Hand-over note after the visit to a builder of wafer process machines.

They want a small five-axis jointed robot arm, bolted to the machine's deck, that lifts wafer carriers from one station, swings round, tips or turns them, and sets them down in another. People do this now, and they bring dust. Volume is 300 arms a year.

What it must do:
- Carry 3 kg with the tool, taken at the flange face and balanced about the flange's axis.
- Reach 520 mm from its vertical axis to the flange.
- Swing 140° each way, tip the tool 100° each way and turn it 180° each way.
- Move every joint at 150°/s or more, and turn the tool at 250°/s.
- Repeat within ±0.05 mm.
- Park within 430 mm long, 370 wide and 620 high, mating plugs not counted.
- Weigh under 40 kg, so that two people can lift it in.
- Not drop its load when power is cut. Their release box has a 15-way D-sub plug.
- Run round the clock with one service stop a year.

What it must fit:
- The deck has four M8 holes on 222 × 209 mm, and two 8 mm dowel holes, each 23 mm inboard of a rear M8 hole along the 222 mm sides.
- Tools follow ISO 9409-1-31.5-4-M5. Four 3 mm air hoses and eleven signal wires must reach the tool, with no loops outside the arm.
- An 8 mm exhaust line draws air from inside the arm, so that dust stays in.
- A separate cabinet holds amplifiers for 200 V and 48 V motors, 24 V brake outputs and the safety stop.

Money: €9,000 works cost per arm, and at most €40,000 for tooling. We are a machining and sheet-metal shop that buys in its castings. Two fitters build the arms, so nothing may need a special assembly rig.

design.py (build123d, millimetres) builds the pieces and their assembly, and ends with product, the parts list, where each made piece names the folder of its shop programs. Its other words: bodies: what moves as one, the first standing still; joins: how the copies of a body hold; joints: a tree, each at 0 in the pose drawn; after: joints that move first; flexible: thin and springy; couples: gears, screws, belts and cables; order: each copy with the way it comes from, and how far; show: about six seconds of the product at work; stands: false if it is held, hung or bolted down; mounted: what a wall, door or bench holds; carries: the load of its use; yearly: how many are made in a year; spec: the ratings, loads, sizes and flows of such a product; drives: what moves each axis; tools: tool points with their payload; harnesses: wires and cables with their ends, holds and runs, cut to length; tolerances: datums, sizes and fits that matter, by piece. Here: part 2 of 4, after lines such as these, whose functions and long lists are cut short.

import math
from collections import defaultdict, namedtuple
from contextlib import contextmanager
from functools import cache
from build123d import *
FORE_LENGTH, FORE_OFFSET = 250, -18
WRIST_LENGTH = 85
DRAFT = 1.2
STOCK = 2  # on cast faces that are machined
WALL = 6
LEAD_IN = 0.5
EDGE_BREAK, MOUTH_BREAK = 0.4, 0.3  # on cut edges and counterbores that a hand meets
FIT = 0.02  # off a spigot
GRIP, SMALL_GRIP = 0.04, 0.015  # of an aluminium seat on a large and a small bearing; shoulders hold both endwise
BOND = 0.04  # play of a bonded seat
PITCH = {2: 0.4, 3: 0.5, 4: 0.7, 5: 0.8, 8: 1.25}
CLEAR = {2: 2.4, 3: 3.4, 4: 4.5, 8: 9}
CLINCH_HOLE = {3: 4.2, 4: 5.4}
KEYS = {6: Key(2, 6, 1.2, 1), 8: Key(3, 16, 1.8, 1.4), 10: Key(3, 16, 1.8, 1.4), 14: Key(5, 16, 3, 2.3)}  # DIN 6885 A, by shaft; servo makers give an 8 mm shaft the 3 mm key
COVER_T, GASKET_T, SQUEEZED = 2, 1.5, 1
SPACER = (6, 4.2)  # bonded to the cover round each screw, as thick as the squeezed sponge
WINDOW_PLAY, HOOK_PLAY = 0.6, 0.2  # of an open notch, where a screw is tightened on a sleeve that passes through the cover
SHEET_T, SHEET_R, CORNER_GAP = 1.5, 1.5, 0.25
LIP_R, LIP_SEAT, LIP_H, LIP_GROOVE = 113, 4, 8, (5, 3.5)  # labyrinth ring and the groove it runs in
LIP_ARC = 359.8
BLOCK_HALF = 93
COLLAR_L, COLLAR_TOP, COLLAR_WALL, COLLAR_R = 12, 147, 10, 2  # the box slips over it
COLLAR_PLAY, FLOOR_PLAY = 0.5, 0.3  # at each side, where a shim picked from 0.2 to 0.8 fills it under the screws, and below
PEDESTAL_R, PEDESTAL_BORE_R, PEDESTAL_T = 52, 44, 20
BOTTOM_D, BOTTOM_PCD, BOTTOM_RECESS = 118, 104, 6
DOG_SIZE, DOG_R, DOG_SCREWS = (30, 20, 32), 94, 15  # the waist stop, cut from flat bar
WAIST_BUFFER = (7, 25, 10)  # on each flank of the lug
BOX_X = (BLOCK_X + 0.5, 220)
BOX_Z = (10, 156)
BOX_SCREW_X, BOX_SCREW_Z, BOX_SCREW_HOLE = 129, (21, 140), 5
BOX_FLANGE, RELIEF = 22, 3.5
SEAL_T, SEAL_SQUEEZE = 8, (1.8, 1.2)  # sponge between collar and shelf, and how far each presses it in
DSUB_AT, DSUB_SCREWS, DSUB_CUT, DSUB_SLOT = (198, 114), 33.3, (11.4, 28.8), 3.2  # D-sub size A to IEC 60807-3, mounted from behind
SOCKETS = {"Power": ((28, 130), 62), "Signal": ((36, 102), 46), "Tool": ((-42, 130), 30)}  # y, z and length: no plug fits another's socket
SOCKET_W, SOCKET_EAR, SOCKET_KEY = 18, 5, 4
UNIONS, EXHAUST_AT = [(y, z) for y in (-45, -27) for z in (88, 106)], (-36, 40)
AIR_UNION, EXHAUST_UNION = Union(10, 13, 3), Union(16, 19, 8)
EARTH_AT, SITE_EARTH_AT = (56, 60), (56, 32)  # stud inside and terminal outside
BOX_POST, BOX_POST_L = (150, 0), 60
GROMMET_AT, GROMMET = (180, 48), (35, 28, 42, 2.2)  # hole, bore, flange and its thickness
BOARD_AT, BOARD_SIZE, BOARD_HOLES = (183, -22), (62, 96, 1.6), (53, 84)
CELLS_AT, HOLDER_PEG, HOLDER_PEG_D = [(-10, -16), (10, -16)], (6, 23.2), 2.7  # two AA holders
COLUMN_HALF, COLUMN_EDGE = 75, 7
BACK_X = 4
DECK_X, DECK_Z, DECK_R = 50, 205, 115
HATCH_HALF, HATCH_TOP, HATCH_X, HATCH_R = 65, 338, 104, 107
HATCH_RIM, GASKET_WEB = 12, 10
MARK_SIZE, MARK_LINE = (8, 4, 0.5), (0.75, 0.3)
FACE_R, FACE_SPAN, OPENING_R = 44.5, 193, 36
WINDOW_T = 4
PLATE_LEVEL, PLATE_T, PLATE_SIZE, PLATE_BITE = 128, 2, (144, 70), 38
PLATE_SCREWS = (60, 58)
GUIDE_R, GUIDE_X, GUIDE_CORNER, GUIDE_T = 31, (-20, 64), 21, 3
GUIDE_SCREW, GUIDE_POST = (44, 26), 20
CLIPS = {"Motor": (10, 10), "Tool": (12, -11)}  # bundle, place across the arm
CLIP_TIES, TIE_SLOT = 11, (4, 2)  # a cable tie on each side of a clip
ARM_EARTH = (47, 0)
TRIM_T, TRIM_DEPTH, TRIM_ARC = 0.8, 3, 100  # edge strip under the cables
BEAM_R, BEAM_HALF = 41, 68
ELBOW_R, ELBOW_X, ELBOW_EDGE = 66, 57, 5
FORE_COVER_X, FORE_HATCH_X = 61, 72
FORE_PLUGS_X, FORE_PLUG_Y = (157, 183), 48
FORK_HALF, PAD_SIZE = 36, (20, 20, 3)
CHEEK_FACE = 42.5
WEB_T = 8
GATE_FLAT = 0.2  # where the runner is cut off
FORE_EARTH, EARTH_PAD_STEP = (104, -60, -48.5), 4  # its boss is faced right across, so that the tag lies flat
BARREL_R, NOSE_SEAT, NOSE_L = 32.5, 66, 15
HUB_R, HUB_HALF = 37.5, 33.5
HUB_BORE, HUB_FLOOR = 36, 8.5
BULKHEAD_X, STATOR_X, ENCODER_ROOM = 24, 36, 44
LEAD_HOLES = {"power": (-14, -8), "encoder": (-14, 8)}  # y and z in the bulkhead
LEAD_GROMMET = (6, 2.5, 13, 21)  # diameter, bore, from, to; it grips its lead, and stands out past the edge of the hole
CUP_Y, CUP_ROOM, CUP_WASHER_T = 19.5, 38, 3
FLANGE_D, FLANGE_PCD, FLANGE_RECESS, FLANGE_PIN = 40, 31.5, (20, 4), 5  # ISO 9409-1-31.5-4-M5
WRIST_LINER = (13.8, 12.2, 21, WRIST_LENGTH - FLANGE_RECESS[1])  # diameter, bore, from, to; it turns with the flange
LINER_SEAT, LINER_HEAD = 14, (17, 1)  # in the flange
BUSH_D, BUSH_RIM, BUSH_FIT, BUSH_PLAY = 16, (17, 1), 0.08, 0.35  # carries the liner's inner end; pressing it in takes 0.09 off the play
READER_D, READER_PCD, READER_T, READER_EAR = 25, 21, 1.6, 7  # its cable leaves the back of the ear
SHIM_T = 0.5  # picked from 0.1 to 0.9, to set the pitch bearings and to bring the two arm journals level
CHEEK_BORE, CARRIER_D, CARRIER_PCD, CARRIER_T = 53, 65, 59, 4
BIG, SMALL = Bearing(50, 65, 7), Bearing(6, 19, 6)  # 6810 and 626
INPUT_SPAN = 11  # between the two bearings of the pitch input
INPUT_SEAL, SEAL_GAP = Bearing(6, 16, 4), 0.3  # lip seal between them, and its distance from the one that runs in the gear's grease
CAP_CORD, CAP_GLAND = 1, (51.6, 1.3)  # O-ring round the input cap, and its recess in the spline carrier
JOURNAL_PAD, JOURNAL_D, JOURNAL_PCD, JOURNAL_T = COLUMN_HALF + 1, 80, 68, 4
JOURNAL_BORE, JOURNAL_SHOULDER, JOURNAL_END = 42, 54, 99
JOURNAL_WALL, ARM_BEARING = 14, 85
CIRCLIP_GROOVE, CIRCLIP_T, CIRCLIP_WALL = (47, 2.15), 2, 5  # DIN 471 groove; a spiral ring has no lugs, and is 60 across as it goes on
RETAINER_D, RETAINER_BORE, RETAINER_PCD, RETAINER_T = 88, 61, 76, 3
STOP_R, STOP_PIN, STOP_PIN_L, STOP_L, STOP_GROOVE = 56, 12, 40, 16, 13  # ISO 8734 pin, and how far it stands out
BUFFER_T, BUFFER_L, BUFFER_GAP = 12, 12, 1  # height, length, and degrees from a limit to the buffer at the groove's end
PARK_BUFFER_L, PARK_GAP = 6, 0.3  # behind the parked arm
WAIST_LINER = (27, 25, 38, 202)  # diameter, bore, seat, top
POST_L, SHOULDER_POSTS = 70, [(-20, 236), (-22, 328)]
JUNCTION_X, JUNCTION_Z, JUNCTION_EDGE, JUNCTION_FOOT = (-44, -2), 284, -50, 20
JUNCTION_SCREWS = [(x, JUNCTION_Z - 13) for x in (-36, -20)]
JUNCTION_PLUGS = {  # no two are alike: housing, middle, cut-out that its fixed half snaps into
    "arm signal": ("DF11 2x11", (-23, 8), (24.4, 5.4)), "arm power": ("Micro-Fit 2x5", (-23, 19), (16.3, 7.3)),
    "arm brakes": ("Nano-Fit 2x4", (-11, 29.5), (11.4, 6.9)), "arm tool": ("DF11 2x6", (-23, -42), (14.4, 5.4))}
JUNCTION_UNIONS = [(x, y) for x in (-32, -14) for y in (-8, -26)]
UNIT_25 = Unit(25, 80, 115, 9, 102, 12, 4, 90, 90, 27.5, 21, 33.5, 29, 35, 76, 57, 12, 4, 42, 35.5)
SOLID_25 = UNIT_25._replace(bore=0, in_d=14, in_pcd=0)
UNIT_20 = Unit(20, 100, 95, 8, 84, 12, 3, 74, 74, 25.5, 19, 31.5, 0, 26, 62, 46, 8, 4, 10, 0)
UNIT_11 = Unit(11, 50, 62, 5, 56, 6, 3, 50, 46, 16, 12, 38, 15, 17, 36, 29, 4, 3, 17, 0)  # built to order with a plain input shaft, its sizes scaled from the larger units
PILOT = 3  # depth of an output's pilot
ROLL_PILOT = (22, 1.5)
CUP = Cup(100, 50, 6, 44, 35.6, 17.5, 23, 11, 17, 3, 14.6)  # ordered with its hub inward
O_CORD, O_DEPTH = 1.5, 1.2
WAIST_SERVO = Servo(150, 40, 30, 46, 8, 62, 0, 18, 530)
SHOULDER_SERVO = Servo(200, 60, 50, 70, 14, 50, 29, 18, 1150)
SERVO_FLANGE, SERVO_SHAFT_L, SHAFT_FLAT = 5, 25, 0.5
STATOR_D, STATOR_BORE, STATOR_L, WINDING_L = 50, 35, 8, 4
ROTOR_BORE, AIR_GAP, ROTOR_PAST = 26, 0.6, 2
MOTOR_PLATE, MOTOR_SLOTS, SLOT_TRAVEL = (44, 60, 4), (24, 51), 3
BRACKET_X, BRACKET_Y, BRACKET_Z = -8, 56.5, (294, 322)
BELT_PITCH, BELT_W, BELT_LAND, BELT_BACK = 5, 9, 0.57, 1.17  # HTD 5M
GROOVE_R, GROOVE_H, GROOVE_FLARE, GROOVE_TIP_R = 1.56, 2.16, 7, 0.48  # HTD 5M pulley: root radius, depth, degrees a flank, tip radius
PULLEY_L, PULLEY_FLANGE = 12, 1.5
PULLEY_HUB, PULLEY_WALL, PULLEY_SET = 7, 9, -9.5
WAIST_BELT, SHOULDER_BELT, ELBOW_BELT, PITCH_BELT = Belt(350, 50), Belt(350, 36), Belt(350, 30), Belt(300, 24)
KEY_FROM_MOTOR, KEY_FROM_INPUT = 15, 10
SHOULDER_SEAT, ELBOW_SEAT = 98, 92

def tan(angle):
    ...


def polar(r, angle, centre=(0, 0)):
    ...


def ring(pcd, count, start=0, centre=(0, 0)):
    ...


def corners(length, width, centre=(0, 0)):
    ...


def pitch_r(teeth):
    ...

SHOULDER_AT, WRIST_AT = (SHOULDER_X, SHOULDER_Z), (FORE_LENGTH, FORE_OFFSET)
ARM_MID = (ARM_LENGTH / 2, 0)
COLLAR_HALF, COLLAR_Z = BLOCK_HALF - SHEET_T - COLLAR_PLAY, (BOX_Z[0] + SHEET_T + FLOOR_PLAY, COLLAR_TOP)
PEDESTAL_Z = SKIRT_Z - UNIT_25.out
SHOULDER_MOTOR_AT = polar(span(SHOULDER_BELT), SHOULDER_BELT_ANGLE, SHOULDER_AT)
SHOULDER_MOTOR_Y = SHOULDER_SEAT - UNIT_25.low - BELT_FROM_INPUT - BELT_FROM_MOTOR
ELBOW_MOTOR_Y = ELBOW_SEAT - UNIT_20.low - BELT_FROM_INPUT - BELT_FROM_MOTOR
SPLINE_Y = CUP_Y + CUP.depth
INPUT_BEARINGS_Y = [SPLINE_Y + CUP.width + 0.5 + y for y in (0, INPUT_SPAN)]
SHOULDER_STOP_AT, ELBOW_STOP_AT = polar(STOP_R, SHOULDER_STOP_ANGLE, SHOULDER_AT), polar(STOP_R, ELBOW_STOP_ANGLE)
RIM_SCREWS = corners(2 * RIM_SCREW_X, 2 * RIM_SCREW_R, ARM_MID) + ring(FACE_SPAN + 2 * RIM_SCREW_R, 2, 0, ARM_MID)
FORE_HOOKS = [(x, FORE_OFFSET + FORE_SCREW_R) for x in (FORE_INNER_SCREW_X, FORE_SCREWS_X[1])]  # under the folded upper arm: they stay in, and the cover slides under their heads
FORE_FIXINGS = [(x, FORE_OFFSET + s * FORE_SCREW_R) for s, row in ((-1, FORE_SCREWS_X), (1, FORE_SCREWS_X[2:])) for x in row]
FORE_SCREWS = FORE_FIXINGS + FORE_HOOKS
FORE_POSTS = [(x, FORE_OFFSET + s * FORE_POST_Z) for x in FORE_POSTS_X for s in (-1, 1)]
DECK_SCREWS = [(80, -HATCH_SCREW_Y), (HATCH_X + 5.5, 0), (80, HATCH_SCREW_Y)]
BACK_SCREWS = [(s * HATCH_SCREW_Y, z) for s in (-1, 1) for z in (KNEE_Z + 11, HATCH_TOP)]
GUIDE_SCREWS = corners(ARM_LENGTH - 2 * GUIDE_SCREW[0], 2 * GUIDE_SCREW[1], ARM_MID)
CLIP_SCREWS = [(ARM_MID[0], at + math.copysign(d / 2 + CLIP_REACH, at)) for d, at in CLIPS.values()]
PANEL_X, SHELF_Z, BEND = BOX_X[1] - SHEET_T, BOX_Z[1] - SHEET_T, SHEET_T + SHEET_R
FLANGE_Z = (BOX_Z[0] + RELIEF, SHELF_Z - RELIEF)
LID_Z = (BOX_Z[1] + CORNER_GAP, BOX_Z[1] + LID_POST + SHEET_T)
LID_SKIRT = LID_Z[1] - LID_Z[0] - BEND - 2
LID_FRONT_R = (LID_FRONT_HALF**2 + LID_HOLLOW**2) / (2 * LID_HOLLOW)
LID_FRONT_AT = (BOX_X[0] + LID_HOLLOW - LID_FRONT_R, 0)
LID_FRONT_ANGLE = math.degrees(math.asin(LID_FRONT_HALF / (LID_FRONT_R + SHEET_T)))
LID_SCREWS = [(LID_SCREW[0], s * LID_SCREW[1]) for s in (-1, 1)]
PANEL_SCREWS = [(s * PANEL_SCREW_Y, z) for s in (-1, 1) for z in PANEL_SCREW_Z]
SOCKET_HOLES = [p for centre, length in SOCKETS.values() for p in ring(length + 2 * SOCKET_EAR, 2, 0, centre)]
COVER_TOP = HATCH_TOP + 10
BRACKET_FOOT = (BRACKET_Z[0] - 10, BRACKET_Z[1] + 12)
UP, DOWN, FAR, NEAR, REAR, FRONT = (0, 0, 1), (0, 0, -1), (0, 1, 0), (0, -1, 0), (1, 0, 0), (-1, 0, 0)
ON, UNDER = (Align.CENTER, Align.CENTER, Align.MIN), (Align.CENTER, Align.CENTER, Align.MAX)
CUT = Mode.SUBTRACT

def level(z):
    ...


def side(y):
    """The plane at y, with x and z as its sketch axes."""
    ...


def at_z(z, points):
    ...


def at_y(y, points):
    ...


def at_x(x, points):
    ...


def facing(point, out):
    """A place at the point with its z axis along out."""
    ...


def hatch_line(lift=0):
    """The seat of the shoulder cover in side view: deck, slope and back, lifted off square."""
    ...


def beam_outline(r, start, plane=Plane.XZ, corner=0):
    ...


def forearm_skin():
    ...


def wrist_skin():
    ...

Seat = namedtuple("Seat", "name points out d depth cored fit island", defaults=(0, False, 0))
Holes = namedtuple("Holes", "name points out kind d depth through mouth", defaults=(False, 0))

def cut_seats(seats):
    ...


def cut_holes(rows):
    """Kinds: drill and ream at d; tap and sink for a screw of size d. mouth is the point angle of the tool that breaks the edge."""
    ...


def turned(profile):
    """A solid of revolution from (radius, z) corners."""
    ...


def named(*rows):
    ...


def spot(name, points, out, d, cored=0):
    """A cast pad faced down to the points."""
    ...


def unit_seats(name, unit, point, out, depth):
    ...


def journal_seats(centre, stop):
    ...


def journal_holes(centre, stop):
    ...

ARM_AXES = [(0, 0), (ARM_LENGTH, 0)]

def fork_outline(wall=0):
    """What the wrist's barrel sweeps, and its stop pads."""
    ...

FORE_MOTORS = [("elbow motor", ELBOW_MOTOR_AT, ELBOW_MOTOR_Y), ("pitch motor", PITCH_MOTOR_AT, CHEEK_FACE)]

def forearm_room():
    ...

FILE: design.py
FOREARM_SEATS = [
    spot("reducer face", [(0, ELBOW_SEAT, 0)], FAR, UNIT_20.flange + 4, UNIT_20.body - 5),
    *unit_seats("elbow", UNIT_20, (0, ELBOW_SEAT, 0), FAR, ELBOW_SEAT - COLUMN_HALF + WALL),
    *journal_seats((0, 0), ELBOW_STOP_AT),
    spot("earth pad", [Vector(FORE_EARTH) + Vector(k, 0, 1) * EARTH_PAD_STEP for k in (-1, 0, 1)], NEAR, 16),
    *(spot(f"{name} pads", at_y(y, corners(*MOTOR_SLOTS, centre)), FAR, 16) for name, centre, y in FORE_MOTORS),
    *(spot("cheek pad", at_y(out[1] * CHEEK_FACE, [WRIST_AT]), out, CARRIER_D + 0.5, CHEEK_BORE - 5) for out in (NEAR, FAR)),
    Seat("cheek bores in line", at_y(CHEEK_FACE, [WRIST_AT]), FAR, CHEEK_BORE, 2 * CHEEK_FACE + STOCK + 0.5, CHEEK_BORE - 5, True),
]
FOREARM_HOLES = named(
    Holes("elbow", at_y(ELBOW_SEAT, ring(UNIT_20.pcd, UNIT_20.bolts, 15)), FAR, "tap", 3, 9),
    *journal_holes((0, 0), ELBOW_STOP_AT),
    *(Holes(name, at_y(y, corners(*MOTOR_SLOTS, centre)), FAR, "tap", 4, WEB_T, True) for name, centre, y in FORE_MOTORS),
    Holes("posts", at_y(ELBOW_MOTOR_Y - 1, FORE_POSTS), FAR, "tap", 4, WEB_T - 1, True),
    Holes("earth", [FORE_EARTH], NEAR, "tap", 4, 12, True),
    *(Holes(f"cheek {name}", at_y(out[1] * CHEEK_FACE, ring(CARRIER_PCD, 6, 0, WRIST_AT)), out, "tap", 3, CHEEK_FACE - FORK_HALF, True) for name, out in (("near", NEAR), ("far", FAR))),
    *(Holes(f"cover {name}", at_y(out[1] * BEAM_HALF, FORE_SCREWS), out, "tap", 4, 8.5) for name, out in (("near", NEAR), ("far", FAR))),
    Holes("plugs", [(x, s * FORE_PLUG_Y, FORE_OFFSET + BEAM_R + 0.05) for x in FORE_PLUGS_X for s in (-1, 1)], UP, "tap", 4, WALL + 0.05, True),
)


@cache
def make_forearm():
    with BuildPart() as forearm:
        add(forearm_skin())
        add(forearm_room(), mode=CUT)
        extrude(fork_outline(), amount=FORK_HALF, both=True, mode=CUT)
        split(bisect_by=level(GATE_FLAT - ELBOW_R))
        for y in (-BEAM_HALF - STOCK, BEAM_HALF + STOCK):  # cover seats
            with Locations((FORE_COVER_X - 1, y, FORE_OFFSET)):
                Box(FORE_LENGTH, 2 * STOCK, 100, align=(Align.MIN, Align.CENTER, Align.CENTER), mode=CUT)
        cut_seats(FOREARM_SEATS)
        cut_holes(FOREARM_HOLES.values())
    return forearm.part


# ---- Wrist
WRIST_FACES = {NEAR: (0, -HUB_HALF, 0), FAR: (0, HUB_HALF, 0), REAR: (NOSE_SEAT, 0, 0)}
WRIST_SEATS = [
    *(seat for out in (NEAR, FAR) for seat in (
        spot("hub face", [(0, out[1] * HUB_HALF, 0)], out, 2 * HUB_R + 2),
        Seat("bearing seat", [(0, out[1] * HUB_HALF, 0)], out, BIG.d - GRIP, BIG.width, 0, True),
        Seat("inner ring relief", [(0, out[1] * (HUB_HALF - BIG.width), 0)], out, RETAINER_BORE, 1))),
    Seat("cable room", [(0, BIG.width + 1 - HUB_HALF, 0)], NEAR, HUB_BORE, HUB_HALF - BIG.width - 1 + HUB_FLOOR),
    Seat("cup room", [(0, HUB_HALF - BIG.width - 1, 0)], FAR, CUP_ROOM, HUB_HALF - BIG.width - 3.5 - CUP_Y),
    Seat("cup seat", [(0, CUP_Y + 2.5, 0)], FAR, CUP_ROOM, 2.5, island=CUP.bore - FIT),
    spot("nose face", [(NOSE_SEAT, 0, 0)], REAR, 2 * BARREL_R + 2, 32),
    Seat("bore of roll unit and stator", [(NOSE_SEAT, 0, 0)], REAR, STATOR_D + BOND, NOSE_SEAT - STATOR_X, 32, True),
    Seat("winding room", [(STATOR_X, 0, 0)], REAR, STATOR_D - 1.5, WINDING_L + 1, 32),
    Seat("encoder room", [(STATOR_X - WINDING_L - 1, 0, 0)], REAR, ENCODER_ROOM, STATOR_X - WINDING_L - 1 - BULKHEAD_X),
]
WRIST_HOLES = named(
    Holes("nose", at_x(NOSE_SEAT, ring(UNIT_11.pcd, UNIT_11.bolts, 30)), REAR, "tap", 3, 7.5),
    Holes("cup", at_y(CUP_Y, ring(CUP.boss_pcd, 6)), FAR, "tap", 4, CUP_Y - HUB_FLOOR, True),
    Holes("bush", [(BULKHEAD_X, 0, 0)], REAR, "ream", BUSH_D, 8, True),
    Holes("bush rim", [(BULKHEAD_X, 0, 0)], REAR, "flat", BUSH_RIM[0] + 0.2, BUSH_RIM[1]),
    Holes("reader", at_x(BULKHEAD_X, ring(READER_PCD, 2, 90)), REAR, "tap", 2, 5),
    Holes("leads", at_x(BULKHEAD_X, LEAD_HOLES.values()), REAR, "drill", LEAD_GROMMET[0], BULKHEAD_X - LEAD_GROMMET[2], True),
)


@cache
def make_wrist_housing():
    with BuildPart() as wrist:
        add(wrist_skin())
        cut_seats(WRIST_SEATS)
        for out, point in WRIST_FACES.items():  # broken rims
            r = BARREL_R if out == REAR else HUB_R - HUB_HALF * tan(DRAFT)
            with Locations(facing(point, out)):
                add(turned([(r - EDGE_BREAK, 0), (r + EDGE_BREAK, -2 * EDGE_BREAK), (r + EDGE_BREAK, 0)]), mode=CUT)
        cut_holes(WRIST_HOLES.values())
    return wrist.part


# ---- Turned pieces: outside and bore as (diameter, from, to) steps along z
Round = namedtuple("Round", "outside bore holes lead", defaults=((), (), LEAD_IN))


def outline_of(steps, lead):
    """Corners of a row of steps, with a lead-in at both ends; lead is negative in a bore."""
    points = [(d / 2, z) for d, *ends in steps for z in ends]
    (r0, z0), (r1, z1) = points[0], points[-1]
    return [(r0 - lead, z0), (r0, z0 + abs(lead)), *points[1:-1], (r1, z1 - abs(lead)), (r1 - lead, z1)]


def round_piece(piece):
    outside = outline_of(piece.outside, piece.lead)
    bore = outline_of(piece.bore, -piece.lead) if piece.bore else [(0, outside[0][1]), (0, outside[-1][1])]
    with BuildPart() as body:
        add(turned(outside + bore[::-1]))
        cut_holes(piece.holes)
    return body.part


def bolt_circle(name, z, pcd, count, kind, d, depth, start=0, through=True, mouth=0):
    return Holes(name, at_z(z, ring(pcd, count, start)), UP, kind, d, depth, through, mouth)


SEAT_AT, CLIP_AT, JOURNAL_L = (z - JOURNAL_PAD - SHIM_T for z in (ARM_BEARING, ARM_BEARING + BIG.width, JOURNAL_END))
SPIGOT = BIG.bore - FIT
ARM_JOURNAL = Round(
    [(SPIGOT, -6, 0), (JOURNAL_D, 0, JOURNAL_T), (JOURNAL_SHOULDER, JOURNAL_T, SEAT_AT), (BIG.bore, SEAT_AT, JOURNAL_L)],
    [(JOURNAL_BORE, -6, JOURNAL_L)], [bolt_circle("screws", JOURNAL_T, JOURNAL_PCD, 6, "sink", 4, JOURNAL_T)])
REACH = HUB_HALF - CHEEK_FACE
TRUNNION, SHIMMED = ([(BIG.bore, z - BIG.width, z), (CHEEK_BORE - FIT, z, 0), (CARRIER_D, 0, CARRIER_T)] for z in (REACH, REACH - SHIM_T))
TRUNNION_HOLES = bolt_circle("screws", CARRIER_T, CARRIER_PCD, 6, "drill", CLEAR[3], CARRIER_T)
WRIST_JOURNAL = Round(SHIMMED, [(JOURNAL_BORE + 2, SHIMMED[0][1], CARRIER_T)], [TRUNNION_HOLES], 0.4)
GLAND_FLOOR = CARRIER_T - CAP_GLAND[1]
SPLINE_CARRIER = Round(TRUNNION, [(CUP_ROOM, REACH - BIG.width, SPLINE_Y - CHEEK_FACE), (CUP.d, SPLINE_Y - CHEEK_FACE, GLAND_FLOOR), (CAP_GLAND[0], GLAND_FLOOR, CARRIER_T)],
                       [TRUNNION_HOLES, bolt_circle("spline", SPLINE_Y - CHEEK_FACE, CUP.pcd, 6, "tap", 3, 7, 30, False)], 0.4)
CAP_Y, CAP_T, CAP_HUB = SPLINE_Y + CUP.width, 5, 25
CAP_RIM = (52.5, CHEEK_FACE + CARRIER_T + 0.2 - CAP_Y)  # it shuts the O-ring in, and stays off the carrier so that the cap clamps the gear
CAP_L = INPUT_BEARINGS_Y[1] + SMALL.width - CAP_Y
SEAL_SEAT = CAP_L - INPUT_SPAN + SEAL_GAP + INPUT_SEAL.width
INPUT_CAP = Round([(CUP.d - FIT, 0, CAP_RIM[1]), (*CAP_RIM, CAP_T), (CAP_HUB, CAP_T, CAP_L)],
                  [(SMALL.d - SMALL_GRIP, 0, CAP_L - INPUT_SPAN), (INPUT_SEAL.d, CAP_L - INPUT_SPAN, SEAL_SEAT), (INPUT_SEAL.d - 1, SEAL_SEAT, CAP_L - SMALL.width),
                   (SMALL.d - SMALL_GRIP, CAP_L - SMALL.width, CAP_L)],
                  [bolt_circle("screws", CAP_T, CUP.pcd, 6, "drill", CLEAR[3], CAP_T, 30)], 0.3)
HUB_L, COLLAR = 5, (-1, 0.5)  # wave generator's hub and the shaft's collar
E_CLIP = (4, 9, 0.7)  # DIN 6799: groove, outside, thickness
E_GROOVE = (-CUP.width - HUB_L - 0.8, -CUP.width - HUB_L)
INPUT_RING = (12, 0.5)  # DIN 988, between bearing and pulley
INPUT_KEY = (CAP_L + INPUT_RING[1], CAP_L + INPUT_RING[1] + KEYS[SMALL.bore].length)
SHAFT_ENDS = (E_GROOVE[0] - 1.7, INPUT_KEY[1] + 1)
INPUT_SHAFT = Round([(SMALL.bore, SHAFT_ENDS[0], COLLAR[0]), (8, *COLLAR), (SMALL.bore, COLLAR[1], SHAFT_ENDS[1])], lead=0.3)
SHAFT_RELIEF = (5.6, COLLAR[1], COLLAR[1] + 0.8)  # run-out of the ground seat at the collar
SHAFT_FLAT_L, SHAFT_FLATS = 6, (REAR, FAR)  # under the two set screws of the wave generator
NOSE_GRIP, NOSE_GAP = 10, 0.2  # under the screw heads, and off the barrel so that it clamps the reducer
NOSE_RING = Round([(2 * BARREL_R, NOSE_GAP, NOSE_L)], [(UNIT_11.flange + 0.1, NOSE_GAP, UNIT_11.t), (UNIT_11.front + 1, UNIT_11.t, 9), (FLANGE_D + 1, 9, NOSE_L)],
                  [bolt_circle("screws", NOSE_L, UNIT_11.pcd, 6, "drill", CLEAR[3], NOSE_L - UNIT_11.t, 30),
                   bolt_circle("heads", NOSE_L, UNIT_11.pcd, 6, "flat", 6, NOSE_L - NOSE_GRIP, 30, False, mouth=90)], 0.4)
FLANGE_T = WRIST_LENGTH - NOSE_SEAT - UNIT_11.out
RECESS_FLOOR = FLANGE_T - FLANGE_RECESS[1]
HEAD_SEAT = RECESS_FLOOR - LINER_HEAD[1]
FLANGE_SCREWS, FLANGE_GRIP = ring(UNIT_11.out_pcd, 4)[1:], 3.8
TOOL_FLANGE = Round([(ROLL_PILOT[0] - FIT, -ROLL_PILOT[1], 0), (FLANGE_D, 0, FLANGE_T)],
                    [(LINER_SEAT, -ROLL_PILOT[1], HEAD_SEAT), (LINER_HEAD[0] + 0.2, HEAD_SEAT, RECESS_FLOOR), (FLANGE_RECESS[0], RECESS_FLOOR, FLANGE_T)],
                    [bolt_circle("tool", FLANGE_T, FLANGE_PCD, 4, "tap", 5, FLANGE_T, 45), bolt_circle("pin", FLANGE_T, FLANGE_PCD, 1, "ream", FLANGE_PIN, FLANGE_T),
                     Holes("screws", at_z(FLANGE_T, FLANGE_SCREWS), UP, "drill", CLEAR[3], FLANGE_T, True),
                     Holes("heads", at_z(FLANGE_T, FLANGE_SCREWS), UP, "flat", 6, FLANGE_T - FLANGE_GRIP)], 0.3)
BUSH_MOUTH, BUSH_LIP = HUB_BORE / 2, WRIST_LINER[2] - 0.4
LINER_BUSH = Round(  # its flared mouth keeps the tool lines off the liner's edge
    [(BUSH_D + BUSH_FIT, BUSH_MOUTH, BULKHEAD_X - BUSH_RIM[1]), (BUSH_RIM[0], BULKHEAD_X - BUSH_RIM[1], BULKHEAD_X)],
    [(BUSH_D - 1.5, BUSH_MOUTH, BUSH_MOUTH + 0.3), (WRIST_LINER[1] - 0.5, BUSH_LIP - 0.6, BUSH_LIP), (WRIST_LINER[0] + BUSH_PLAY, BUSH_LIP, BULKHEAD_X)], lead=0.2)
LINER_STEPS = (WRIST_LENGTH - FLANGE_T - ROLL_PILOT[1], WRIST_LINER[3] - LINER_HEAD[1])
WRIST_TUBE = Round([(WRIST_LINER[0], WRIST_LINER[2], LINER_STEPS[0] - LEAD_IN), (LINER_SEAT - BOND, *LINER_STEPS), (LINER_HEAD[0], LINER_STEPS[1], WRIST_LINER[3])], [WRIST_LINER[1:]], lead=0.3)
LINER_L = WAIST_LINER[3] - PEDESTAL_Z + PEDESTAL_T
WAIST_TUBE = Round([(44, -3, 0), (WAIST_LINER[2] - BOND, 0, 14), (WAIST_LINER[0], 14, LINER_L)], [(WAIST_LINER[1], -3, LINER_L)], lead=0.3)
PULLEY_GRIP = 6.5


def tip_r(teeth):
    return pitch_r(teeth) - BELT_LAND


def pulley_blank(unit, teeth):
    """Screwed to the end of a hollow shaft; on a solid one it has a hub and a key."""
    rim = [(round(2 * tip_r(teeth)) + 6, -PILOT, PULLEY_FLANGE), (2 * tip_r(teeth), PULLEY_FLANGE, PULLEY_L)]
    if unit.bore:
        return Round(rim, [(unit.in_d, -PILOT, 0), (unit.bore, 0, PULLEY_GRIP), (unit.in_pcd + 7.5, PULLEY_GRIP, PULLEY_L)],
                     [bolt_circle("screws", PULLEY_GRIP, unit.in_pcd, 6, "drill", CLEAR[3], PULLEY_GRIP)], 0.3)
    top = PULLEY_L + PULLEY_HUB
    return Round([*rim, (unit.in_d + 2 * PULLEY_WALL, PULLEY_L, top)], (), [Holes("shaft", [(0, 0, top)], UP, "ream", unit.in_d, top + PILOT, True)], 0.3)


def hub_screw(unit):
    return Holes("set screw", [(unit.in_d / 2 + PULLEY_WALL, 0, PULLEY_L + PULLEY_HUB / 2)], REAR, "tap", 4, PULLEY_WALL, True)


def groove_flank(teeth):
    """One flank of a groove on x: centre and end of the root arc, then start, centre and end of the tip arc."""
    tip, root = tip_r(teeth), Vector(tip_r(teeth) - GROOVE_H + GROOVE_R, 0)
    along, across = Vector(polar(1, GROOVE_FLARE)), Vector(polar(1, GROOVE_FLARE + 90))
    behind = root + across * (GROOVE_R + GROOVE_TIP_R)
    centre = behind + along * (math.sqrt((tip - GROOVE_TIP_R) ** 2 - behind.dot(across) ** 2) - behind.dot(along))
    return root, root + across * GROOVE_R, centre - across * GROOVE_TIP_R, centre, centre.normalized() * tip


def cut_teeth(teeth, start, end, first=0.5):
    root, low, high, _, land = groove_flank(teeth)
    with BuildSketch() as groove:
        with BuildLine():
            ThreePointArc((low.X, -low.Y), (root.X - GROOVE_R, 0), low)
            flank = [Line(low, high), RadiusArc(high, land, -GROOVE_TIP_R), Line(land, (land.X + 1, land.Y))]
            mirror(flank, about=Plane.XZ)
            Line((land.X + 1, land.Y), (land.X + 1, -land.Y))
        make_face()
    with BuildSketch(level(start)) as grooves:
        with PolarLocations(0, teeth, first * 360 / teeth):
            add(groove.sketch)
    extrude(grooves.sketch, amount=end - start, dir=UP, mode=CUT)


def reducer_pulley(unit, teeth):
    with BuildPart() as pulley:
        add(round_piece(pulley_blank(unit, teeth)))
        cut_teeth(teeth, PULLEY_FLANGE, PULLEY_L)
        if not unit.bore:
            cut_keyway(unit.in_d)
            cut_holes([hub_screw(unit)])
    return pulley.part


def make_large_pulley():
    return reducer_pulley(UNIT_25, WAIST_BELT.teeth)


def make_shoulder_pulley():
    return reducer_pulley(SOLID_25, SHOULDER_BELT.teeth)


def make_elbow_pulley():
    return reducer_pulley(UNIT_20, ELBOW_BELT.teeth)


def key_place(shaft, z):
    """The middle of a key's underside, on the x side of a shaft along z."""
    return Plane((shaft / 2 - KEYS[shaft].sunk, 0, z), x_dir=UP, z_dir=REAR).location


def key_top(shaft):
    return shaft / 2 - KEYS[shaft].sunk + KEYS[shaft].width


@cache
def make_key(shaft):
    with BuildPart() as key:
        with BuildSketch():
            SlotOverall(KEYS[shaft].length, KEYS[shaft].width)
        extrude(amount=KEYS[shaft].width)
    return key.part


def cut_keyway(bore):
    Box(bore / 2 + KEYS[bore].hub, KEYS[bore].width, 4 * PULLEY_L, align=(Align.MIN, Align.CENTER, Align.CENTER), mode=CUT)


# The pitch pulley reaches over its bearings, and has no flange, so that the belt slips on
PITCH_WEB = KEYS[SMALL.bore].length
PITCH_PULLEY = Round([(math.ceil(2 * tip_r(PITCH_BELT.teeth)), -PILOT, PULLEY_FLANGE), (2 * tip_r(PITCH_BELT.teeth), PULLEY_FLANGE, PULLEY_L)], (),
                     [Holes("shaft", [(0, 0, PULLEY_L)], UP, "ream", SMALL.bore, PITCH_WEB, True)], 0.3)
PITCH_RECESS = Seat("bearing room", [(0, 0, -PILOT)], DOWN, CAP_HUB + 2, PILOT + PULLEY_L - PITCH_WEB)
PITCH_ROOT = tip_r(PITCH_BELT.teeth) - GROOVE_H
PITCH_SET = Holes("set screw", [(PITCH_ROOT + 1, 0, PULLEY_L - PITCH_WEB / 2)], REAR, "tap", 3, PITCH_ROOT + 1 - SMALL.bore / 2, True)


def make_pitch_pulley():
    with BuildPart() as pulley:
        add(round_piece(PITCH_PULLEY))
        cut_seats([PITCH_RECESS])
        cut_teeth(PITCH_BELT.teeth, PULLEY_FLANGE, PULLEY_L, 0)
        cut_keyway(SMALL.bore)
        cut_holes([PITCH_SET])
    return pulley.part


@cache
def make_arm_journal():
    with BuildPart() as journal:
        add(round_piece(ARM_JOURNAL))
        add(tube(BIG.d, CIRCLIP_GROOVE[0], CLIP_AT, CLIP_AT + CIRCLIP_GROOVE[1]), mode=CUT)
    return journal.part


def make_wrist_journal():
    return round_piece(WRIST_JOURNAL)


def make_spline_carrier():
    return round_piece(SPLINE_CARRIER)


def make_input_cap():
    return round_piece(INPUT_CAP)


def make_input_shaft():
    with BuildPart() as shaft:
        add(round_piece(INPUT_SHAFT))
        add(tube(SMALL.d, E_CLIP[0], *E_GROOVE), mode=CUT)
        add(tube(SMALL.d, *SHAFT_RELIEF), mode=CUT)
        for out in SHAFT_FLATS:
            with Locations(Plane((0, 0, E_GROOVE[1]), x_dir=out, z_dir=UP).location * Pos(SMALL.bore / 2, 0)):
                Box(2 * SHAFT_FLAT, SMALL.bore, SHAFT_FLAT_L, align=ON, mode=CUT)
        add(key_place(SMALL.bore, sum(INPUT_KEY) / 2) * make_key(SMALL.bore), mode=CUT)
    return shaft.part


def make_nose_ring():
    return round_piece(NOSE_RING)


def make_tool_flange():
    return round_piece(TOOL_FLANGE)


def make_waist_liner():
    return round_piece(WAIST_TUBE)


def tube(d, bore, start, end):
    return turned([(bore / 2, start), (d / 2, start), (d / 2, end), (bore / 2, end)])


def make_wrist_liner():
    return round_piece(WRIST_TUBE)

ROTOR_END = STATOR_L + ROTOR_PAST
ROTOR_HUB = Round([(ROTOR_BORE - BOND, -ROTOR_PAST, ROTOR_END), (ROTOR_BORE + 3, ROTOR_END, ROTOR_END + 1.5)], [(UNIT_11.shaft + BOND, -ROTOR_PAST, ROTOR_END + 1.5)], lead=0.3)


def make_rotor_hub():
    return round_piece(ROTOR_HUB)


def make_liner_bush():
    return round_piece(LINER_BUSH)


DOG_HOLES = bolt_circle("screws", DOG_SIZE[2], DOG_SCREWS, 2, "drill", CLEAR[8], DOG_SIZE[2])


def make_waist_dog():
    with BuildPart() as dog:
        Box(*DOG_SIZE, align=ON)
        cut_holes([DOG_HOLES])
    return dog.part


# ---- Flat pieces: an outline with its cut holes, and the holes that are drilled afterwards
Flat = namedtuple("Flat", "outline t holes", defaults=((),))


def pierce(points, d):
    with Locations(*points):
        Circle(d / 2, mode=CUT)


def notch(points, angles, play):
    width = SPACER[0] + play
    with Locations(*[Location(polar(width, angle, p), angle) for p, angle in zip(points, angles)]):
        SlotCenterToCenter(2 * width, width, mode=CUT)


def screw_hole(gasket):
    return SPACER[0] if gasket else CLEAR[4]


def flat_piece(piece):
    with BuildPart() as plate:
        extrude(piece.outline, amount=piece.t, dir=UP)
        cut_holes(piece.holes)
    return plate.part


def tapped(points, d, t):
    return Holes(f"M{d}", at_z(t, points), UP, "tap", d, t, True)


def arm_cover(t=COVER_T, opening=0):
    with BuildSketch() as outline:
        with Locations(ARM_MID):
            SlotCenterToCenter(FACE_SPAN, 2 * FACE_R + 1)
            if opening:
                SlotCenterToCenter(FACE_SPAN, 2 * opening, mode=CUT)
        pierce(RIM_SCREWS, screw_hole(opening))
    return Flat(outline.sketch, t)


def arm_window():
    """It floats round six steel sleeves: only the sponge presses it against the screws' flanges."""
    with BuildSketch() as outline:
        with Locations(ARM_MID):
            SlotCenterToCenter(FACE_SPAN, 2 * FACE_R + 1)
        notch(RIM_SCREWS, (-90, -90, 90, 90, 0, 180), WINDOW_PLAY)
        fillet([v for p in RIM_SCREWS for v in vertices().sort_by_distance((*p, 0))[2:4]], 0.5)
    return Flat(outline.sketch, WINDOW_T)


def arm_gasket():
    return arm_cover(GASKET_T, OPENING_R)


def forearm_cover(t=COVER_T, opening=0):
    with BuildSketch() as outline:
        add(beam_outline(BEAM_R - 1, FORE_COVER_X, Plane.XY, 2))
        if opening:
            add(beam_outline(opening, FORE_HATCH_X, Plane.XY, 4), mode=CUT)
            with Locations(*FORE_SCREWS):
                Circle(4.5)
        pierce(FORE_FIXINGS, screw_hole(opening))
        notch(FORE_HOOKS, (90, 90), 0 if opening else HOOK_PLAY)
    return Flat(outline.sketch, t)


def forearm_gasket():
    return forearm_cover(GASKET_T, BEAM_R - WALL)


def motor_face(servo, centre=(0, 0)):
    return tapped(ring(servo.pcd, 4, 45, centre), 4, MOTOR_PLATE[2])


def motor_plate():
    with BuildSketch() as outline:
        RectangleRounded(*MOTOR_PLATE[:2], 5)
        Circle(WAIST_SERVO.pilot / 2 + 0.1, mode=CUT)
        with Locations(*corners(*MOTOR_SLOTS)):
            SlotCenterToCenter(SLOT_TRAVEL, CLEAR[4], mode=CUT)
    return Flat(outline.sketch, MOTOR_PLATE[2], [motor_face(WAIST_SERVO)])


def connector_plate():
    with BuildSketch() as outline:
        with Locations(ARM_MID):
            Rectangle(*PLATE_SIZE)
        pierce(ARM_AXES, 2 * PLATE_BITE)
        fillet(vertices(), 1.5)
        pierce(corners(*PLATE_SCREWS, ARM_MID), CLEAR[3])
        pierce(GUIDE_SCREWS, CLINCH_HOLE[3])
        pierce([*CLIP_SCREWS, ARM_EARTH], CLINCH_HOLE[4])
        with Locations(*[p for d, at in CLIPS.values() for p in corners(2 * CLIP_TIES, d, (ARM_MID[0], at))]):
            SlotOverall(*TIE_SLOT, mode=CUT)
    return Flat(outline.sketch, PLATE_T)


def cable_guide():
    with BuildSketch() as outline:
        with Locations((GUIDE_X[0] + GUIDE_R, 0)):
            Rectangle(GUIDE_X[1] - GUIDE_X[0] - GUIDE_R, 2 * GUIDE_R, align=(Align.MIN, Align.CENTER))
            fillet(vertices().group_by(Axis.X)[-1], GUIDE_CORNER)
            Circle(GUIDE_R)
        pierce([(GUIDE_SCREW[0], s * GUIDE_SCREW[1]) for s in (-1, 1)], CLEAR[3])
    return Flat(outline.sketch, GUIDE_T)


def disc(d, bore, t, pierced=(), hole=0, drilled=()):
    with BuildSketch() as outline:
        Circle(d / 2)
        if bore:
            Circle(bore / 2, mode=CUT)
        if pierced:
            pierce(pierced, hole)
    return Flat(outline.sketch, t, drilled)


def bottom_plate():
    return disc(BOTTOM_D - 2, 0, SHEET_T, ring(BOTTOM_PCD, 4, 45), CLEAR[4])


def bearing_retainer():
    return disc(RETAINER_D, RETAINER_BORE, RETAINER_T, drilled=[bolt_circle("screws", RETAINER_T, RETAINER_PCD, 4, "sink", 3, RETAINER_T, 45)])


def cup_washer():
    return disc(CUP.boss + 4, 6.5, CUP_WASHER_T, ring(CUP.boss_pcd, 6), CLEAR[4])


def wrist_shim():
    return disc(CARRIER_D, CHEEK_BORE + 0.2, SHIM_T, ring(CARRIER_PCD, 6), CLEAR[3])


def journal_shim():
    return disc(JOURNAL_D, BIG.bore + 0.2, SHIM_T, ring(JOURNAL_PCD, 6), CLEAR[4])


def collar_shim():
    with BuildSketch() as outline:
        with Locations((BOX_SCREW_X, sum(COLLAR_Z) / 2)):
            RectangleRounded(COLLAR_L, COLLAR_Z[1] - COLLAR_Z[0] - 2 * COLLAR_R, 1)
        pierce([(BOX_SCREW_X, z) for z in BOX_SCREW_Z], BOX_SCREW_HOLE)
    return Flat(outline.sketch, COLLAR_PLAY)


def stop_buffer(length):
    """Hollow toward the pin at the origin, round toward the groove's end, and narrow enough to bulge."""
    centre, turn = (-STOP_R, 0), math.degrees(length / STOP_R)
    with BuildSketch() as outline:
        SlotArc(Edge.make_three_point_arc(*(polar(STOP_R, a, centre) for a in (0, turn / 2, turn))), STOP_GROOVE)
        with Locations(centre):
            Circle(STOP_R + STOP_PIN / 2 - 0.25, mode=Mode.INTERSECT)
            Circle(STOP_R - STOP_PIN / 2 + 0.25, mode=CUT)
        Circle(STOP_PIN / 2, mode=CUT)
        with Locations((0, 0.3 * STOP_PIN)):
            Rectangle(2 * STOP_GROOVE, STOP_GROOVE, align=(Align.CENTER, Align.MAX), mode=CUT)
    return Flat(outline.sketch, BUFFER_T)


def box_seal():  # stepped under the box's top flanges
    height = SHELF_Z - COLLAR_TOP + sum(SEAL_SQUEEZE)
    with BuildSketch() as outline:
        Rectangle(2 * (BLOCK_HALF - SHEET_T), height - SHEET_T, align=(Align.CENTER, Align.MIN))
        Rectangle(2 * (BLOCK_HALF - BOX_FLANGE), height, align=(Align.CENTER, Align.MIN))
    return Flat(outline.sketch, SEAL_T)


def dsub_cutout():
    with BuildSketch() as cutout:
        RectangleRounded(*DSUB_CUT, 3)
        SlotCenterToCenter(DSUB_SCREWS, DSUB_SLOT, rotation=90)
    return cutout.sketch


def patch(length, width, t):
    with BuildSketch() as outline:
        RectangleRounded(length, width, 0.5)
    return Flat(outline.sketch, t)


def rear_panel():
    with BuildSketch() as outline:
        with Locations((0, sum(BOX_Z) / 2)):
            RectangleRounded(2 * BLOCK_HALF, BOX_Z[1] - BOX_Z[0], 2)
        for centre, length in SOCKETS.values():
            with Locations(centre):
                RectangleRounded(length, SOCKET_W, 1, mode=CUT)
        pierce(SOCKET_HOLES, CLINCH_HOLE[3])
        pierce([SITE_EARTH_AT], CLINCH_HOLE[4])
        pierce(UNIONS, AIR_UNION.thread + 0.5)
        pierce([EXHAUST_AT], EXHAUST_UNION.thread + 0.5)
        pierce([*PANEL_SCREWS, EARTH_AT], CLEAR[4])
    return Flat(outline.sketch, SHEET_T)


def battery_shelf():
    with BuildSketch() as outline:
        with Locations(((sum(BOX_X) - SHEET_T) / 2, 0)):
            RectangleRounded(BOX_X[1] - BOX_X[0] - SHEET_T - 0.4, 2 * BLOCK_HALF, 1)
        pierce([GROMMET_AT], GROMMET[0])
        pierce(LID_SCREWS, CLEAR[4])
        pierce(corners(*BOARD_HOLES, BOARD_AT), CLINCH_HOLE[3])
    return Flat(outline.sketch, SHEET_T)


def make_arm_cover():
    return flat_piece(arm_cover())


def make_arm_window():
    return flat_piece(arm_window())


def make_arm_gasket():
    return flat_piece(arm_gasket())


def make_forearm_cover():
    return flat_piece(forearm_cover())


def make_forearm_gasket():
    return flat_piece(forearm_gasket())


def make_motor_plate():
    return flat_piece(motor_plate())


def make_connector_plate():
    return flat_piece(connector_plate())


def make_cable_guide():
    return flat_piece(cable_guide())


def make_bottom_plate():
    return flat_piece(bottom_plate())


def make_bearing_retainer():
    return flat_piece(bearing_retainer())


def make_cup_washer():
    return flat_piece(cup_washer())


def make_wrist_shim():
    return flat_piece(wrist_shim())


def make_stop_pad():
    return flat_piece(patch(*PAD_SIZE))


def make_journal_shim():
    return flat_piece(journal_shim())


def make_collar_shim():
    return flat_piece(collar_shim())


def make_stop_buffer():
    return flat_piece(stop_buffer(BUFFER_L))


def make_park_buffer():
    return flat_piece(stop_buffer(PARK_BUFFER_L))


def make_waist_buffer():
    return flat_piece(patch(*WAIST_BUFFER))


def make_box_seal():
    return flat_piece(box_seal())


def make_origin_mark():
    with BuildPart() as mark:
        add(flat_piece(patch(*MARK_SIZE)))
        with Locations((0, 0, MARK_SIZE[2])):  # the line that the waist's zero is read by
            Box(MARK_LINE[0], MARK_SIZE[1], MARK_LINE[1], align=UNDER, mode=CUT)
    return mark.part


def make_rear_panel():
    return flat_piece(rear_panel())


def make_battery_shelf():
    return flat_piece(battery_shelf())


def make_battery_board():
    with BuildPart() as board:
        with BuildSketch():
            Rectangle(*BOARD_SIZE[:2])
            pierce(corners(*BOARD_HOLES), 3.2)
            pierce([(x + s * HOLDER_PEG[0], y + s * HOLDER_PEG[1]) for x, y in CELLS_AT for s in (-1, 1)], HOLDER_PEG_D)
        extrude(amount=BOARD_SIZE[2])
    return board.part


# ---- Bent pieces
def strip(plane, points, t=SHEET_T, r=SHEET_R):
    """The section of a bent sheet from the corners of its middle line."""
    with BuildSketch(plane) as section:
        with BuildLine():
            FilletPolyline(*points, radius=r + t / 2)
        trace(line_width=t)
    return section.sketch


def make_box_body():
    y, low, top, back = BLOCK_HALF - SHEET_T / 2, BOX_Z[0] + SHEET_T / 2, SHELF_Z - SHEET_T / 2, PANEL_X - SHEET_T / 2
    edge = BLOCK_HALF - BOX_FLANGE
    with BuildPart() as box:
        extrude(strip(Plane.YZ.offset(BOX_X[0]), [(-edge, top), (-y, top), (-y, low), (y, low), (y, top), (edge, top)]), amount=PANEL_X - BOX_X[0], dir=REAR)
        with Locations(*at_x(PANEL_X, [(s * BLOCK_HALF, 0) for s in (-1, 1)])):  # room for the rear flanges, and corner reliefs
            Box(2 * RELIEF, 2 * RELIEF, BOX_Z[1], align=ON, mode=CUT)
        for s in (-1, 1):
            extrude(strip(level(FLANGE_Z[0]), [(PANEL_X - 8, s * y), (back, s * y), (back, s * edge)]), amount=FLANGE_Z[1] - FLANGE_Z[0], dir=UP)
        with BuildSketch(side(-edge - 10)):
            with Locations(DSUB_AT):
                add(dsub_cutout())
        extrude(amount=BOX_FLANGE, mode=CUT)
        cut_holes([Holes("base", at_y(BLOCK_HALF, [(BOX_SCREW_X, z) for z in BOX_SCREW_Z]), FAR, "drill", BOX_SCREW_HOLE, 2 * BLOCK_HALF),
                   Holes("panel", at_x(PANEL_X, PANEL_SCREWS), REAR, "drill", CLINCH_HOLE[4], SHEET_T),
                   Holes("posts", at_z(SHELF_Z, LID_SCREWS) + at_z(BOX_Z[0] + SHEET_T, [BOX_POST]), UP, "drill", CLINCH_HOLE[4], SHEET_T)])
    return box.part


def make_box_lid():
    y, top, x, (front, back) = BLOCK_HALF - SHEET_T / 2, LID_Z[1] - SHEET_T / 2, BOX_X[1] - SHEET_T / 2, BOX_X
    with BuildPart() as lid:
        extrude(strip(Plane.YZ.offset(front), [(-y, LID_Z[0]), (-y, top), (y, top), (y, LID_Z[0])]), amount=back - front - BEND, dir=REAR)
        extrude(strip(side(BLOCK_HALF - BEND), [(x - 10, top), (x, top), (x, LID_Z[0])]), amount=2 * (BLOCK_HALF - BEND), dir=NEAR)
        with Locations(*[((front + back) / 2, s * y, LID_Z[0]) for s in (-1, 1)]):  # the sides close the corners
            Box(back - front, SHEET_T, LID_SKIRT, align=ON)
        with Locations((x, 0, LID_Z[0])):
            Box(SHEET_T, 2 * (BLOCK_HALF - SHEET_T - CORNER_GAP), LID_SKIRT, align=ON)
        with Locations((*LID_FRONT_AT, top)):
            Cylinder(LID_FRONT_R - 0.1, 10, mode=CUT)
        cut_holes([Holes("screws", at_z(LID_Z[1], LID_SCREWS), UP, "drill", CLEAR[4], SHEET_T)])
    return lid.part


def make_lid_front():
    with BuildPart() as front:
        with BuildSketch(level(LID_Z[0])):
            with BuildLine():
                CenterArc(LID_FRONT_AT, LID_FRONT_R + SHEET_T / 2, -LID_FRONT_ANGLE, 2 * LID_FRONT_ANGLE)
            trace(line_width=SHEET_T)
        extrude(amount=LID_Z[1] - LID_Z[0] - SHEET_T, dir=UP)
    return front.part


def make_labyrinth_ring():
    with BuildPart() as hoop:
        with BuildSketch(Plane.XZ):
            with Locations((LIP_R, 0)):
                Rectangle(SHEET_T, LIP_H, align=(Align.MAX, Align.MIN))
        revolve(axis=Axis.Z, revolution_arc=LIP_ARC)
    return hoop.part


def hatch_sheet(lift, t, r, window=False):
    """A sheet that lies on the shoulder's deck, slope and back."""
    line = hatch_line(lift + t / 2)
    with BuildPart() as sheet:
        extrude(strip(side(COLUMN_HALF), [*line[:3], (line[3][0], COVER_TOP)], t, r), amount=2 * COLUMN_HALF, dir=NEAR)
        Cylinder(DECK_R, 500, align=ON, mode=Mode.INTERSECT)
        if window:
            with BuildSketch():
                Circle(HATCH_R)
                Rectangle(2 * HATCH_X, 2 * HATCH_HALF, mode=Mode.INTERSECT)
            extrude(amount=HATCH_TOP, mode=CUT)
            with Locations(Pos((line[1][0] + line[2][0]) / 2, 0, (line[1][1] + line[2][1]) / 2) * Rot(0, 45, 0)):  # a web keeps it in shape
                Box(GASKET_WEB, 2 * COLUMN_HALF, t)
        cut_holes([Holes("deck", at_z(DECK_Z + lift + t, DECK_SCREWS), UP, "drill", screw_hole(window), t),
                   Holes("back", at_x(BACK_X + lift + t, BACK_SCREWS), REAR, "drill", screw_hole(window), t)])
    return sheet.part


HATCH_COVER, HATCH_GASKET = (SQUEEZED, COVER_T, COVER_T), (SQUEEZED - GASKET_T, GASKET_T, 2 * COVER_T, True)


def make_shoulder_cover():
    return hatch_sheet(*HATCH_COVER)


def make_shoulder_gasket():
    return hatch_sheet(*HATCH_GASKET)


def bracket_leg():
    """The flat leg that carries the shoulder motor, up to the start of the bend."""
    (x, z), half, bend = SHOULDER_MOTOR_AT, SHOULDER_SERVO.frame / 2 + 2, BRACKET_X - MOTOR_PLATE[2]
    with BuildSketch() as outline:
        Polygon((x - half, z - half), (x + half, z - half), (bend, SHOULDER_POSTS[0][1] - 8), (bend, BRACKET_FOOT[1]), (bend - 16, BRACKET_FOOT[1]), (x + 10, z + half), (x - half, z + half), align=None)
        fillet([v for v in vertices() if v.X < bend - 1], 5)
        pierce([SHOULDER_MOTOR_AT], SHOULDER_SERVO.pilot + 0.2)
    return outline.sketch


BRACKET_HOLES = [Holes("motor, posts and junction", at_y(SHOULDER_MOTOR_Y, [*ring(SHOULDER_SERVO.pcd, 4, 45, SHOULDER_MOTOR_AT), *SHOULDER_POSTS, *JUNCTION_SCREWS]), NEAR, "tap", 4, MOTOR_PLATE[2], True)]


def make_motor_bracket():
    t = MOTOR_PLATE[2]
    x, y = BRACKET_X + t / 2, SHOULDER_MOTOR_Y + t / 2
    with BuildPart() as bracket:
        extrude(side(SHOULDER_MOTOR_Y) * bracket_leg(), amount=t, dir=FAR)
        extrude(strip(level(BRACKET_FOOT[0]), [(x - 12, y), (x, y), (x, HATCH_HALF - 1)], t, t), amount=BRACKET_FOOT[1] - BRACKET_FOOT[0], dir=UP)
        with BuildSketch(Plane.YZ.offset(BRACKET_X)):
            with Locations(*[(BRACKET_Y, z) for z in BRACKET_Z]):
                SlotCenterToCenter(SLOT_TRAVEL, CLEAR[4], rotation=90)
        extrude(amount=t, mode=CUT)
        cut_holes(BRACKET_HOLES)
    return bracket.part


def junction_cutouts():
    with BuildSketch() as cutouts:
        for _, centre, size in JUNCTION_PLUGS.values():
            with Locations(centre):
                Rectangle(*size)
        with Locations(*JUNCTION_UNIONS):
            Circle(AIR_UNION.thread / 2 + 0.25)
    return cutouts.sketch


def make_junction_plate():
    y, z = SHOULDER_MOTOR_Y - SHEET_T / 2, JUNCTION_Z - SHEET_T / 2
    with BuildPart() as plate:
        extrude(strip(Plane.YZ.offset(JUNCTION_X[0]), [(JUNCTION_EDGE, z), (y, z), (y, JUNCTION_Z - JUNCTION_FOOT)]), amount=JUNCTION_X[1] - JUNCTION_X[0], dir=REAR)
        extrude(level(JUNCTION_Z) * junction_cutouts(), amount=SHEET_T, dir=DOWN, mode=CUT)
        cut_holes([Holes("screws", at_y(SHOULDER_MOTOR_Y, JUNCTION_SCREWS), FAR, "drill", CLEAR[4], SHEET_T)])
    return plate.part


# ---- Bought parts
def thread(d, start, end, male=False, pitch=None):
    return {"male": male, "d": d, "pitch": pitch or PITCH[d], "from": list(start), "to": list(end)}


def threads(d, points, start, end):
    return [thread(d, (x, y, start), (x, y, end)) for x, y in points]


def hexagon(flats, start, end, mode=Mode.ADD):
    with BuildSketch(level(start)) as section:
        RegularPolygon(flats / 2, 6, major_radius=False)
    extrude(section.sketch, amount=end - start, mode=mode)


SCREWS = {"Cap": "ISO4762", "Button": "ISO7380", "Countersunk": "ISO10642", "Set": "ISO4026"}
CAP_HEADS = {2: (3.8, 1.5), 3: (5.5, 2.5), 4: (7, 3), 5: (8.5, 4), 8: (13, 6)}  # diameter and key


@cache
def make_screw(kind, d, length):
    r, tip = d / 2, 0.12 * d
    rim, socket = CAP_HEADS[d]
    head, top, key = {"Cap": ([(r, 0), (rim / 2, 0), (rim / 2, d - 0.3), (rim / 2 - 0.3, d)], d, socket),
                      "Button": ([(r, 0)], 0.55 * d, d / 2 + 0.5),
                      "Countersunk": ([(r, -0.62 * d), (1.12 * d, 0)], 0, d / 2 + 0.5),
                      "Set": ([(r, 0)], 0, r)}[kind]
    with BuildPart() as screw:
        add(turned([(0, -length), (r - tip, -length), (r, tip - length), *head, (0, head[-1][1])]))
        if kind == "Button":
            with BuildSketch(Plane.XZ):
                with BuildLine():
                    Polyline((0.42 * d, top), (0, top), (0, 0), (0.95 * d, 0), (0.95 * d, 0.08 * d))
                    RadiusArc((0.95 * d, 0.08 * d), (0.42 * d, top), -d)
                make_face()
            revolve(axis=Axis.Z)
        hexagon(key, top - 0.4 * d, top, CUT)
    return screw.part


FLANGED_HEAD, FLANGED_L = (9.4, 0.8), 12  # ISO 7380-2 M4


def make_window_screw():
    with BuildPart() as screw:
        add(make_screw("Button", 4, FLANGED_L))
        add(tube(FLANGED_HEAD[0], CLEAR[4], 0, FLANGED_HEAD[1]))
    return screw.part


@cache
def make_nut(d=4, flats=7, height=3.2):
    with BuildPart() as nut:
        hexagon(flats, 0, height)
        Hole(d / 2)
    return nut.part


CLINCH_BODY = {3: (6.3, 1.5), 4: (7.9, 2)}


@cache
def make_clinch_nut(d):
    (body, height), shank = CLINCH_BODY[d], CLINCH_HOLE[d]
    return turned([(d / 2, -0.9), (shank / 2, -0.9), (shank / 2, 0), (body / 2, 0), (body / 2, height), (d / 2, height)])


@cache
def make_standoff(d, length, stud=True):
    with BuildPart() as standoff:
        hexagon(1.5 * d + 1, 0, length)
        Cylinder(d / 2, 2 * d, align=UNDER if stud else ON, mode=Mode.ADD if stud else CUT)
        with Locations((0, 0, length)):
            Cylinder(d / 2, 2 * d, align=UNDER, mode=CUT)
    return standoff.part


def make_cover_spacer(through=0):
    return tube(*SPACER, 0, SQUEEZED + through)


def make_e_clip():
    groove, outside, t = E_CLIP
    with BuildPart() as clip:
        with BuildSketch():
            Circle(outside / 2)
            Circle(groove / 2, mode=CUT)
            Rectangle(outside, 0.8 * groove, align=(Align.MIN, Align.CENTER), mode=CUT)
        extrude(amount=t)
    return clip.part


def make_input_ring():
    return tube(INPUT_RING[0], SMALL.bore + 0.1, 0, INPUT_RING[1])


def make_sleeve_grommet(hole, bore, start, end):
    return round_piece(Round([(hole - BOND, start, end)], [(bore, start, end)], lead=0.3))


def make_shelf_grommet():
    hole, bore, d, t = GROMMET
    return round_piece(Round([(d, -t, 0), (hole, 0, SHEET_T), (d, SHEET_T, SHEET_T + t)], [(bore, -t, SHEET_T + t)], lead=0.8))


def edge_strip(r, t, turn, arc):
    """A U section bent round an edge of radius r and thickness t; turn is the way that it opens."""
    with BuildPart() as trim:
        with BuildSketch(Plane.XZ):
            with Locations(Location((r, 0), turn)):
                with Locations((-TRIM_T, 0)):
                    RectangleRounded(TRIM_DEPTH + TRIM_T, t + 2 * TRIM_T, 0.7, align=(Align.MIN, Align.CENTER))
                Rectangle(2 * TRIM_DEPTH, t, align=(Align.MIN, Align.CENTER), mode=CUT)
        revolve(axis=Axis.Z, revolution_arc=arc)
    return trim.part


def make_liner_trim():
    return edge_strip(sum(WAIST_LINER[:2]) / 4, (WAIST_LINER[0] - WAIST_LINER[1]) / 2 + BOND, -90, 360)


def make_plate_trim():
    return edge_strip(PLATE_BITE - BOND / 2, PLATE_T + BOND, 0, TRIM_ARC)


@cache
def make_bearing_ring(bearing, outer):
    land, lip, middle = bearing.bore + 0.3 * (bearing.d - bearing.bore), bearing.d - 0.24 * (bearing.d - bearing.bore), bearing.width / 2
    with BuildPart() as race:
        if outer:  # with the balls and their seals
            add(tube(bearing.d, lip, 0, bearing.width))
            add(tube(lip, land + 0.1, 0.4, bearing.width - 0.4))
            add(tube(lip, land - 1, middle - 1, middle + 1))
        else:
            add(tube(land, bearing.bore, 0, bearing.width))
            add(tube(lip, land - 1.04, middle - 1.02, middle + 1.02), mode=CUT)
        chamfer(edges().filter_by(GeomType.CIRCLE).group_by(Edge.length)[-outer], 0.25)
    return race.part


@cache
def make_circlip():
    """Two turns of flat wire, with a gap between its ends."""
    inner = CIRCLIP_GROOVE[0]
    with BuildPart() as clip:
        add(tube(inner + 2 * CIRCLIP_WALL, inner, 0, CIRCLIP_T))
        with Locations((0, -inner / 2, 0), (0, -inner / 2, CIRCLIP_T)):
            Box(8, 4 * CIRCLIP_WALL, CIRCLIP_T / 2, mode=CUT)
    return clip.part


@cache
def make_o_ring(bore, cord=O_CORD):
    with BuildPart() as seal:
        Torus((bore + cord) / 2, cord / 2)
    return seal.part


def make_input_seal():
    """Its back is at z = 0, and its sprung lip looks up, toward the grease."""
    r, rim, w = INPUT_SEAL.bore / 2, INPUT_SEAL.d / 2, INPUT_SEAL.width
    case = [(rim - 0.2, 0), (rim, 0.4), (rim, w), (rim - 1.2, w), (rim - 1.2, 1.2)]
    lip = [(r + 1.4, 1.2), (r + 1.6, w - 0.3), (r + 0.8, w - 0.3), (r, w - 1.1), (r + 0.8, 1.2), (r + 0.8, 0)]
    return turned(case + lip)


@cache
def make_unit_housing(u):
    body, front, top, well, eye = u.body / 2, u.front / 2, u.out - PILOT - 1, u.out_d / 2 + 0.45, (u.shaft if u.bore else u.in_d) / 2 + 0.45
    with BuildPart() as housing:
        add(turned([(eye, -u.depth), (body - 0.8, -u.depth), (body, 0.8 - u.depth), (body, 0), (u.flange / 2, 0), (u.flange / 2, u.t), (front, u.t), (front, top), (well, top), (well, 2), (eye, 2)]))
        cut_holes([bolt_circle("flange", u.t, u.pcd, u.bolts, "drill", u.bolt + 0.5, u.t, 180 / u.bolts)])
    return housing.part


@cache
def make_unit_output(u):
    with BuildPart() as output:
        add(tube(u.out_d, u.shaft + 0.9 if u.bore else 0, 2.3, u.out))
        chamfer(edges().filter_by(GeomType.CIRCLE).group_by(Edge.length)[-1], LEAD_IN)
        cut_holes([bolt_circle("output", u.out, u.out_pcd, u.out_bolts, "tap", u.out_bolt, 6)])
        with Locations((0, 0, u.out)):  # in a hollow unit, the seat of the shaft's lip seal
            Cylinder(u.shaft / 2 + 2.5, 4, mode=CUT)
    return output.part


@cache
def make_unit_input(u):
    with BuildPart() as shaft:
        add(tube(u.shaft, u.bore, -u.low, u.out + 1 if u.in_pcd else u.out - 2.5))
        if u.in_pcd:
            add(tube(u.in_d, u.bore, -u.low, -u.depth - 0.4))
            cut_holes([Holes("pulley", at_z(-u.low, ring(u.in_pcd, 6)), DOWN, "tap", 3, 4.5, True)])
    return shaft.part


def make_solid_input(u):
    with BuildPart() as shaft:
        add(round_piece(Round([(u.in_d, -u.low - PULLEY_L - PULLEY_HUB, 2)])))
        add(key_place(u.in_d, -u.low - KEY_FROM_INPUT) * make_key(u.in_d), mode=CUT)
    return shaft.part
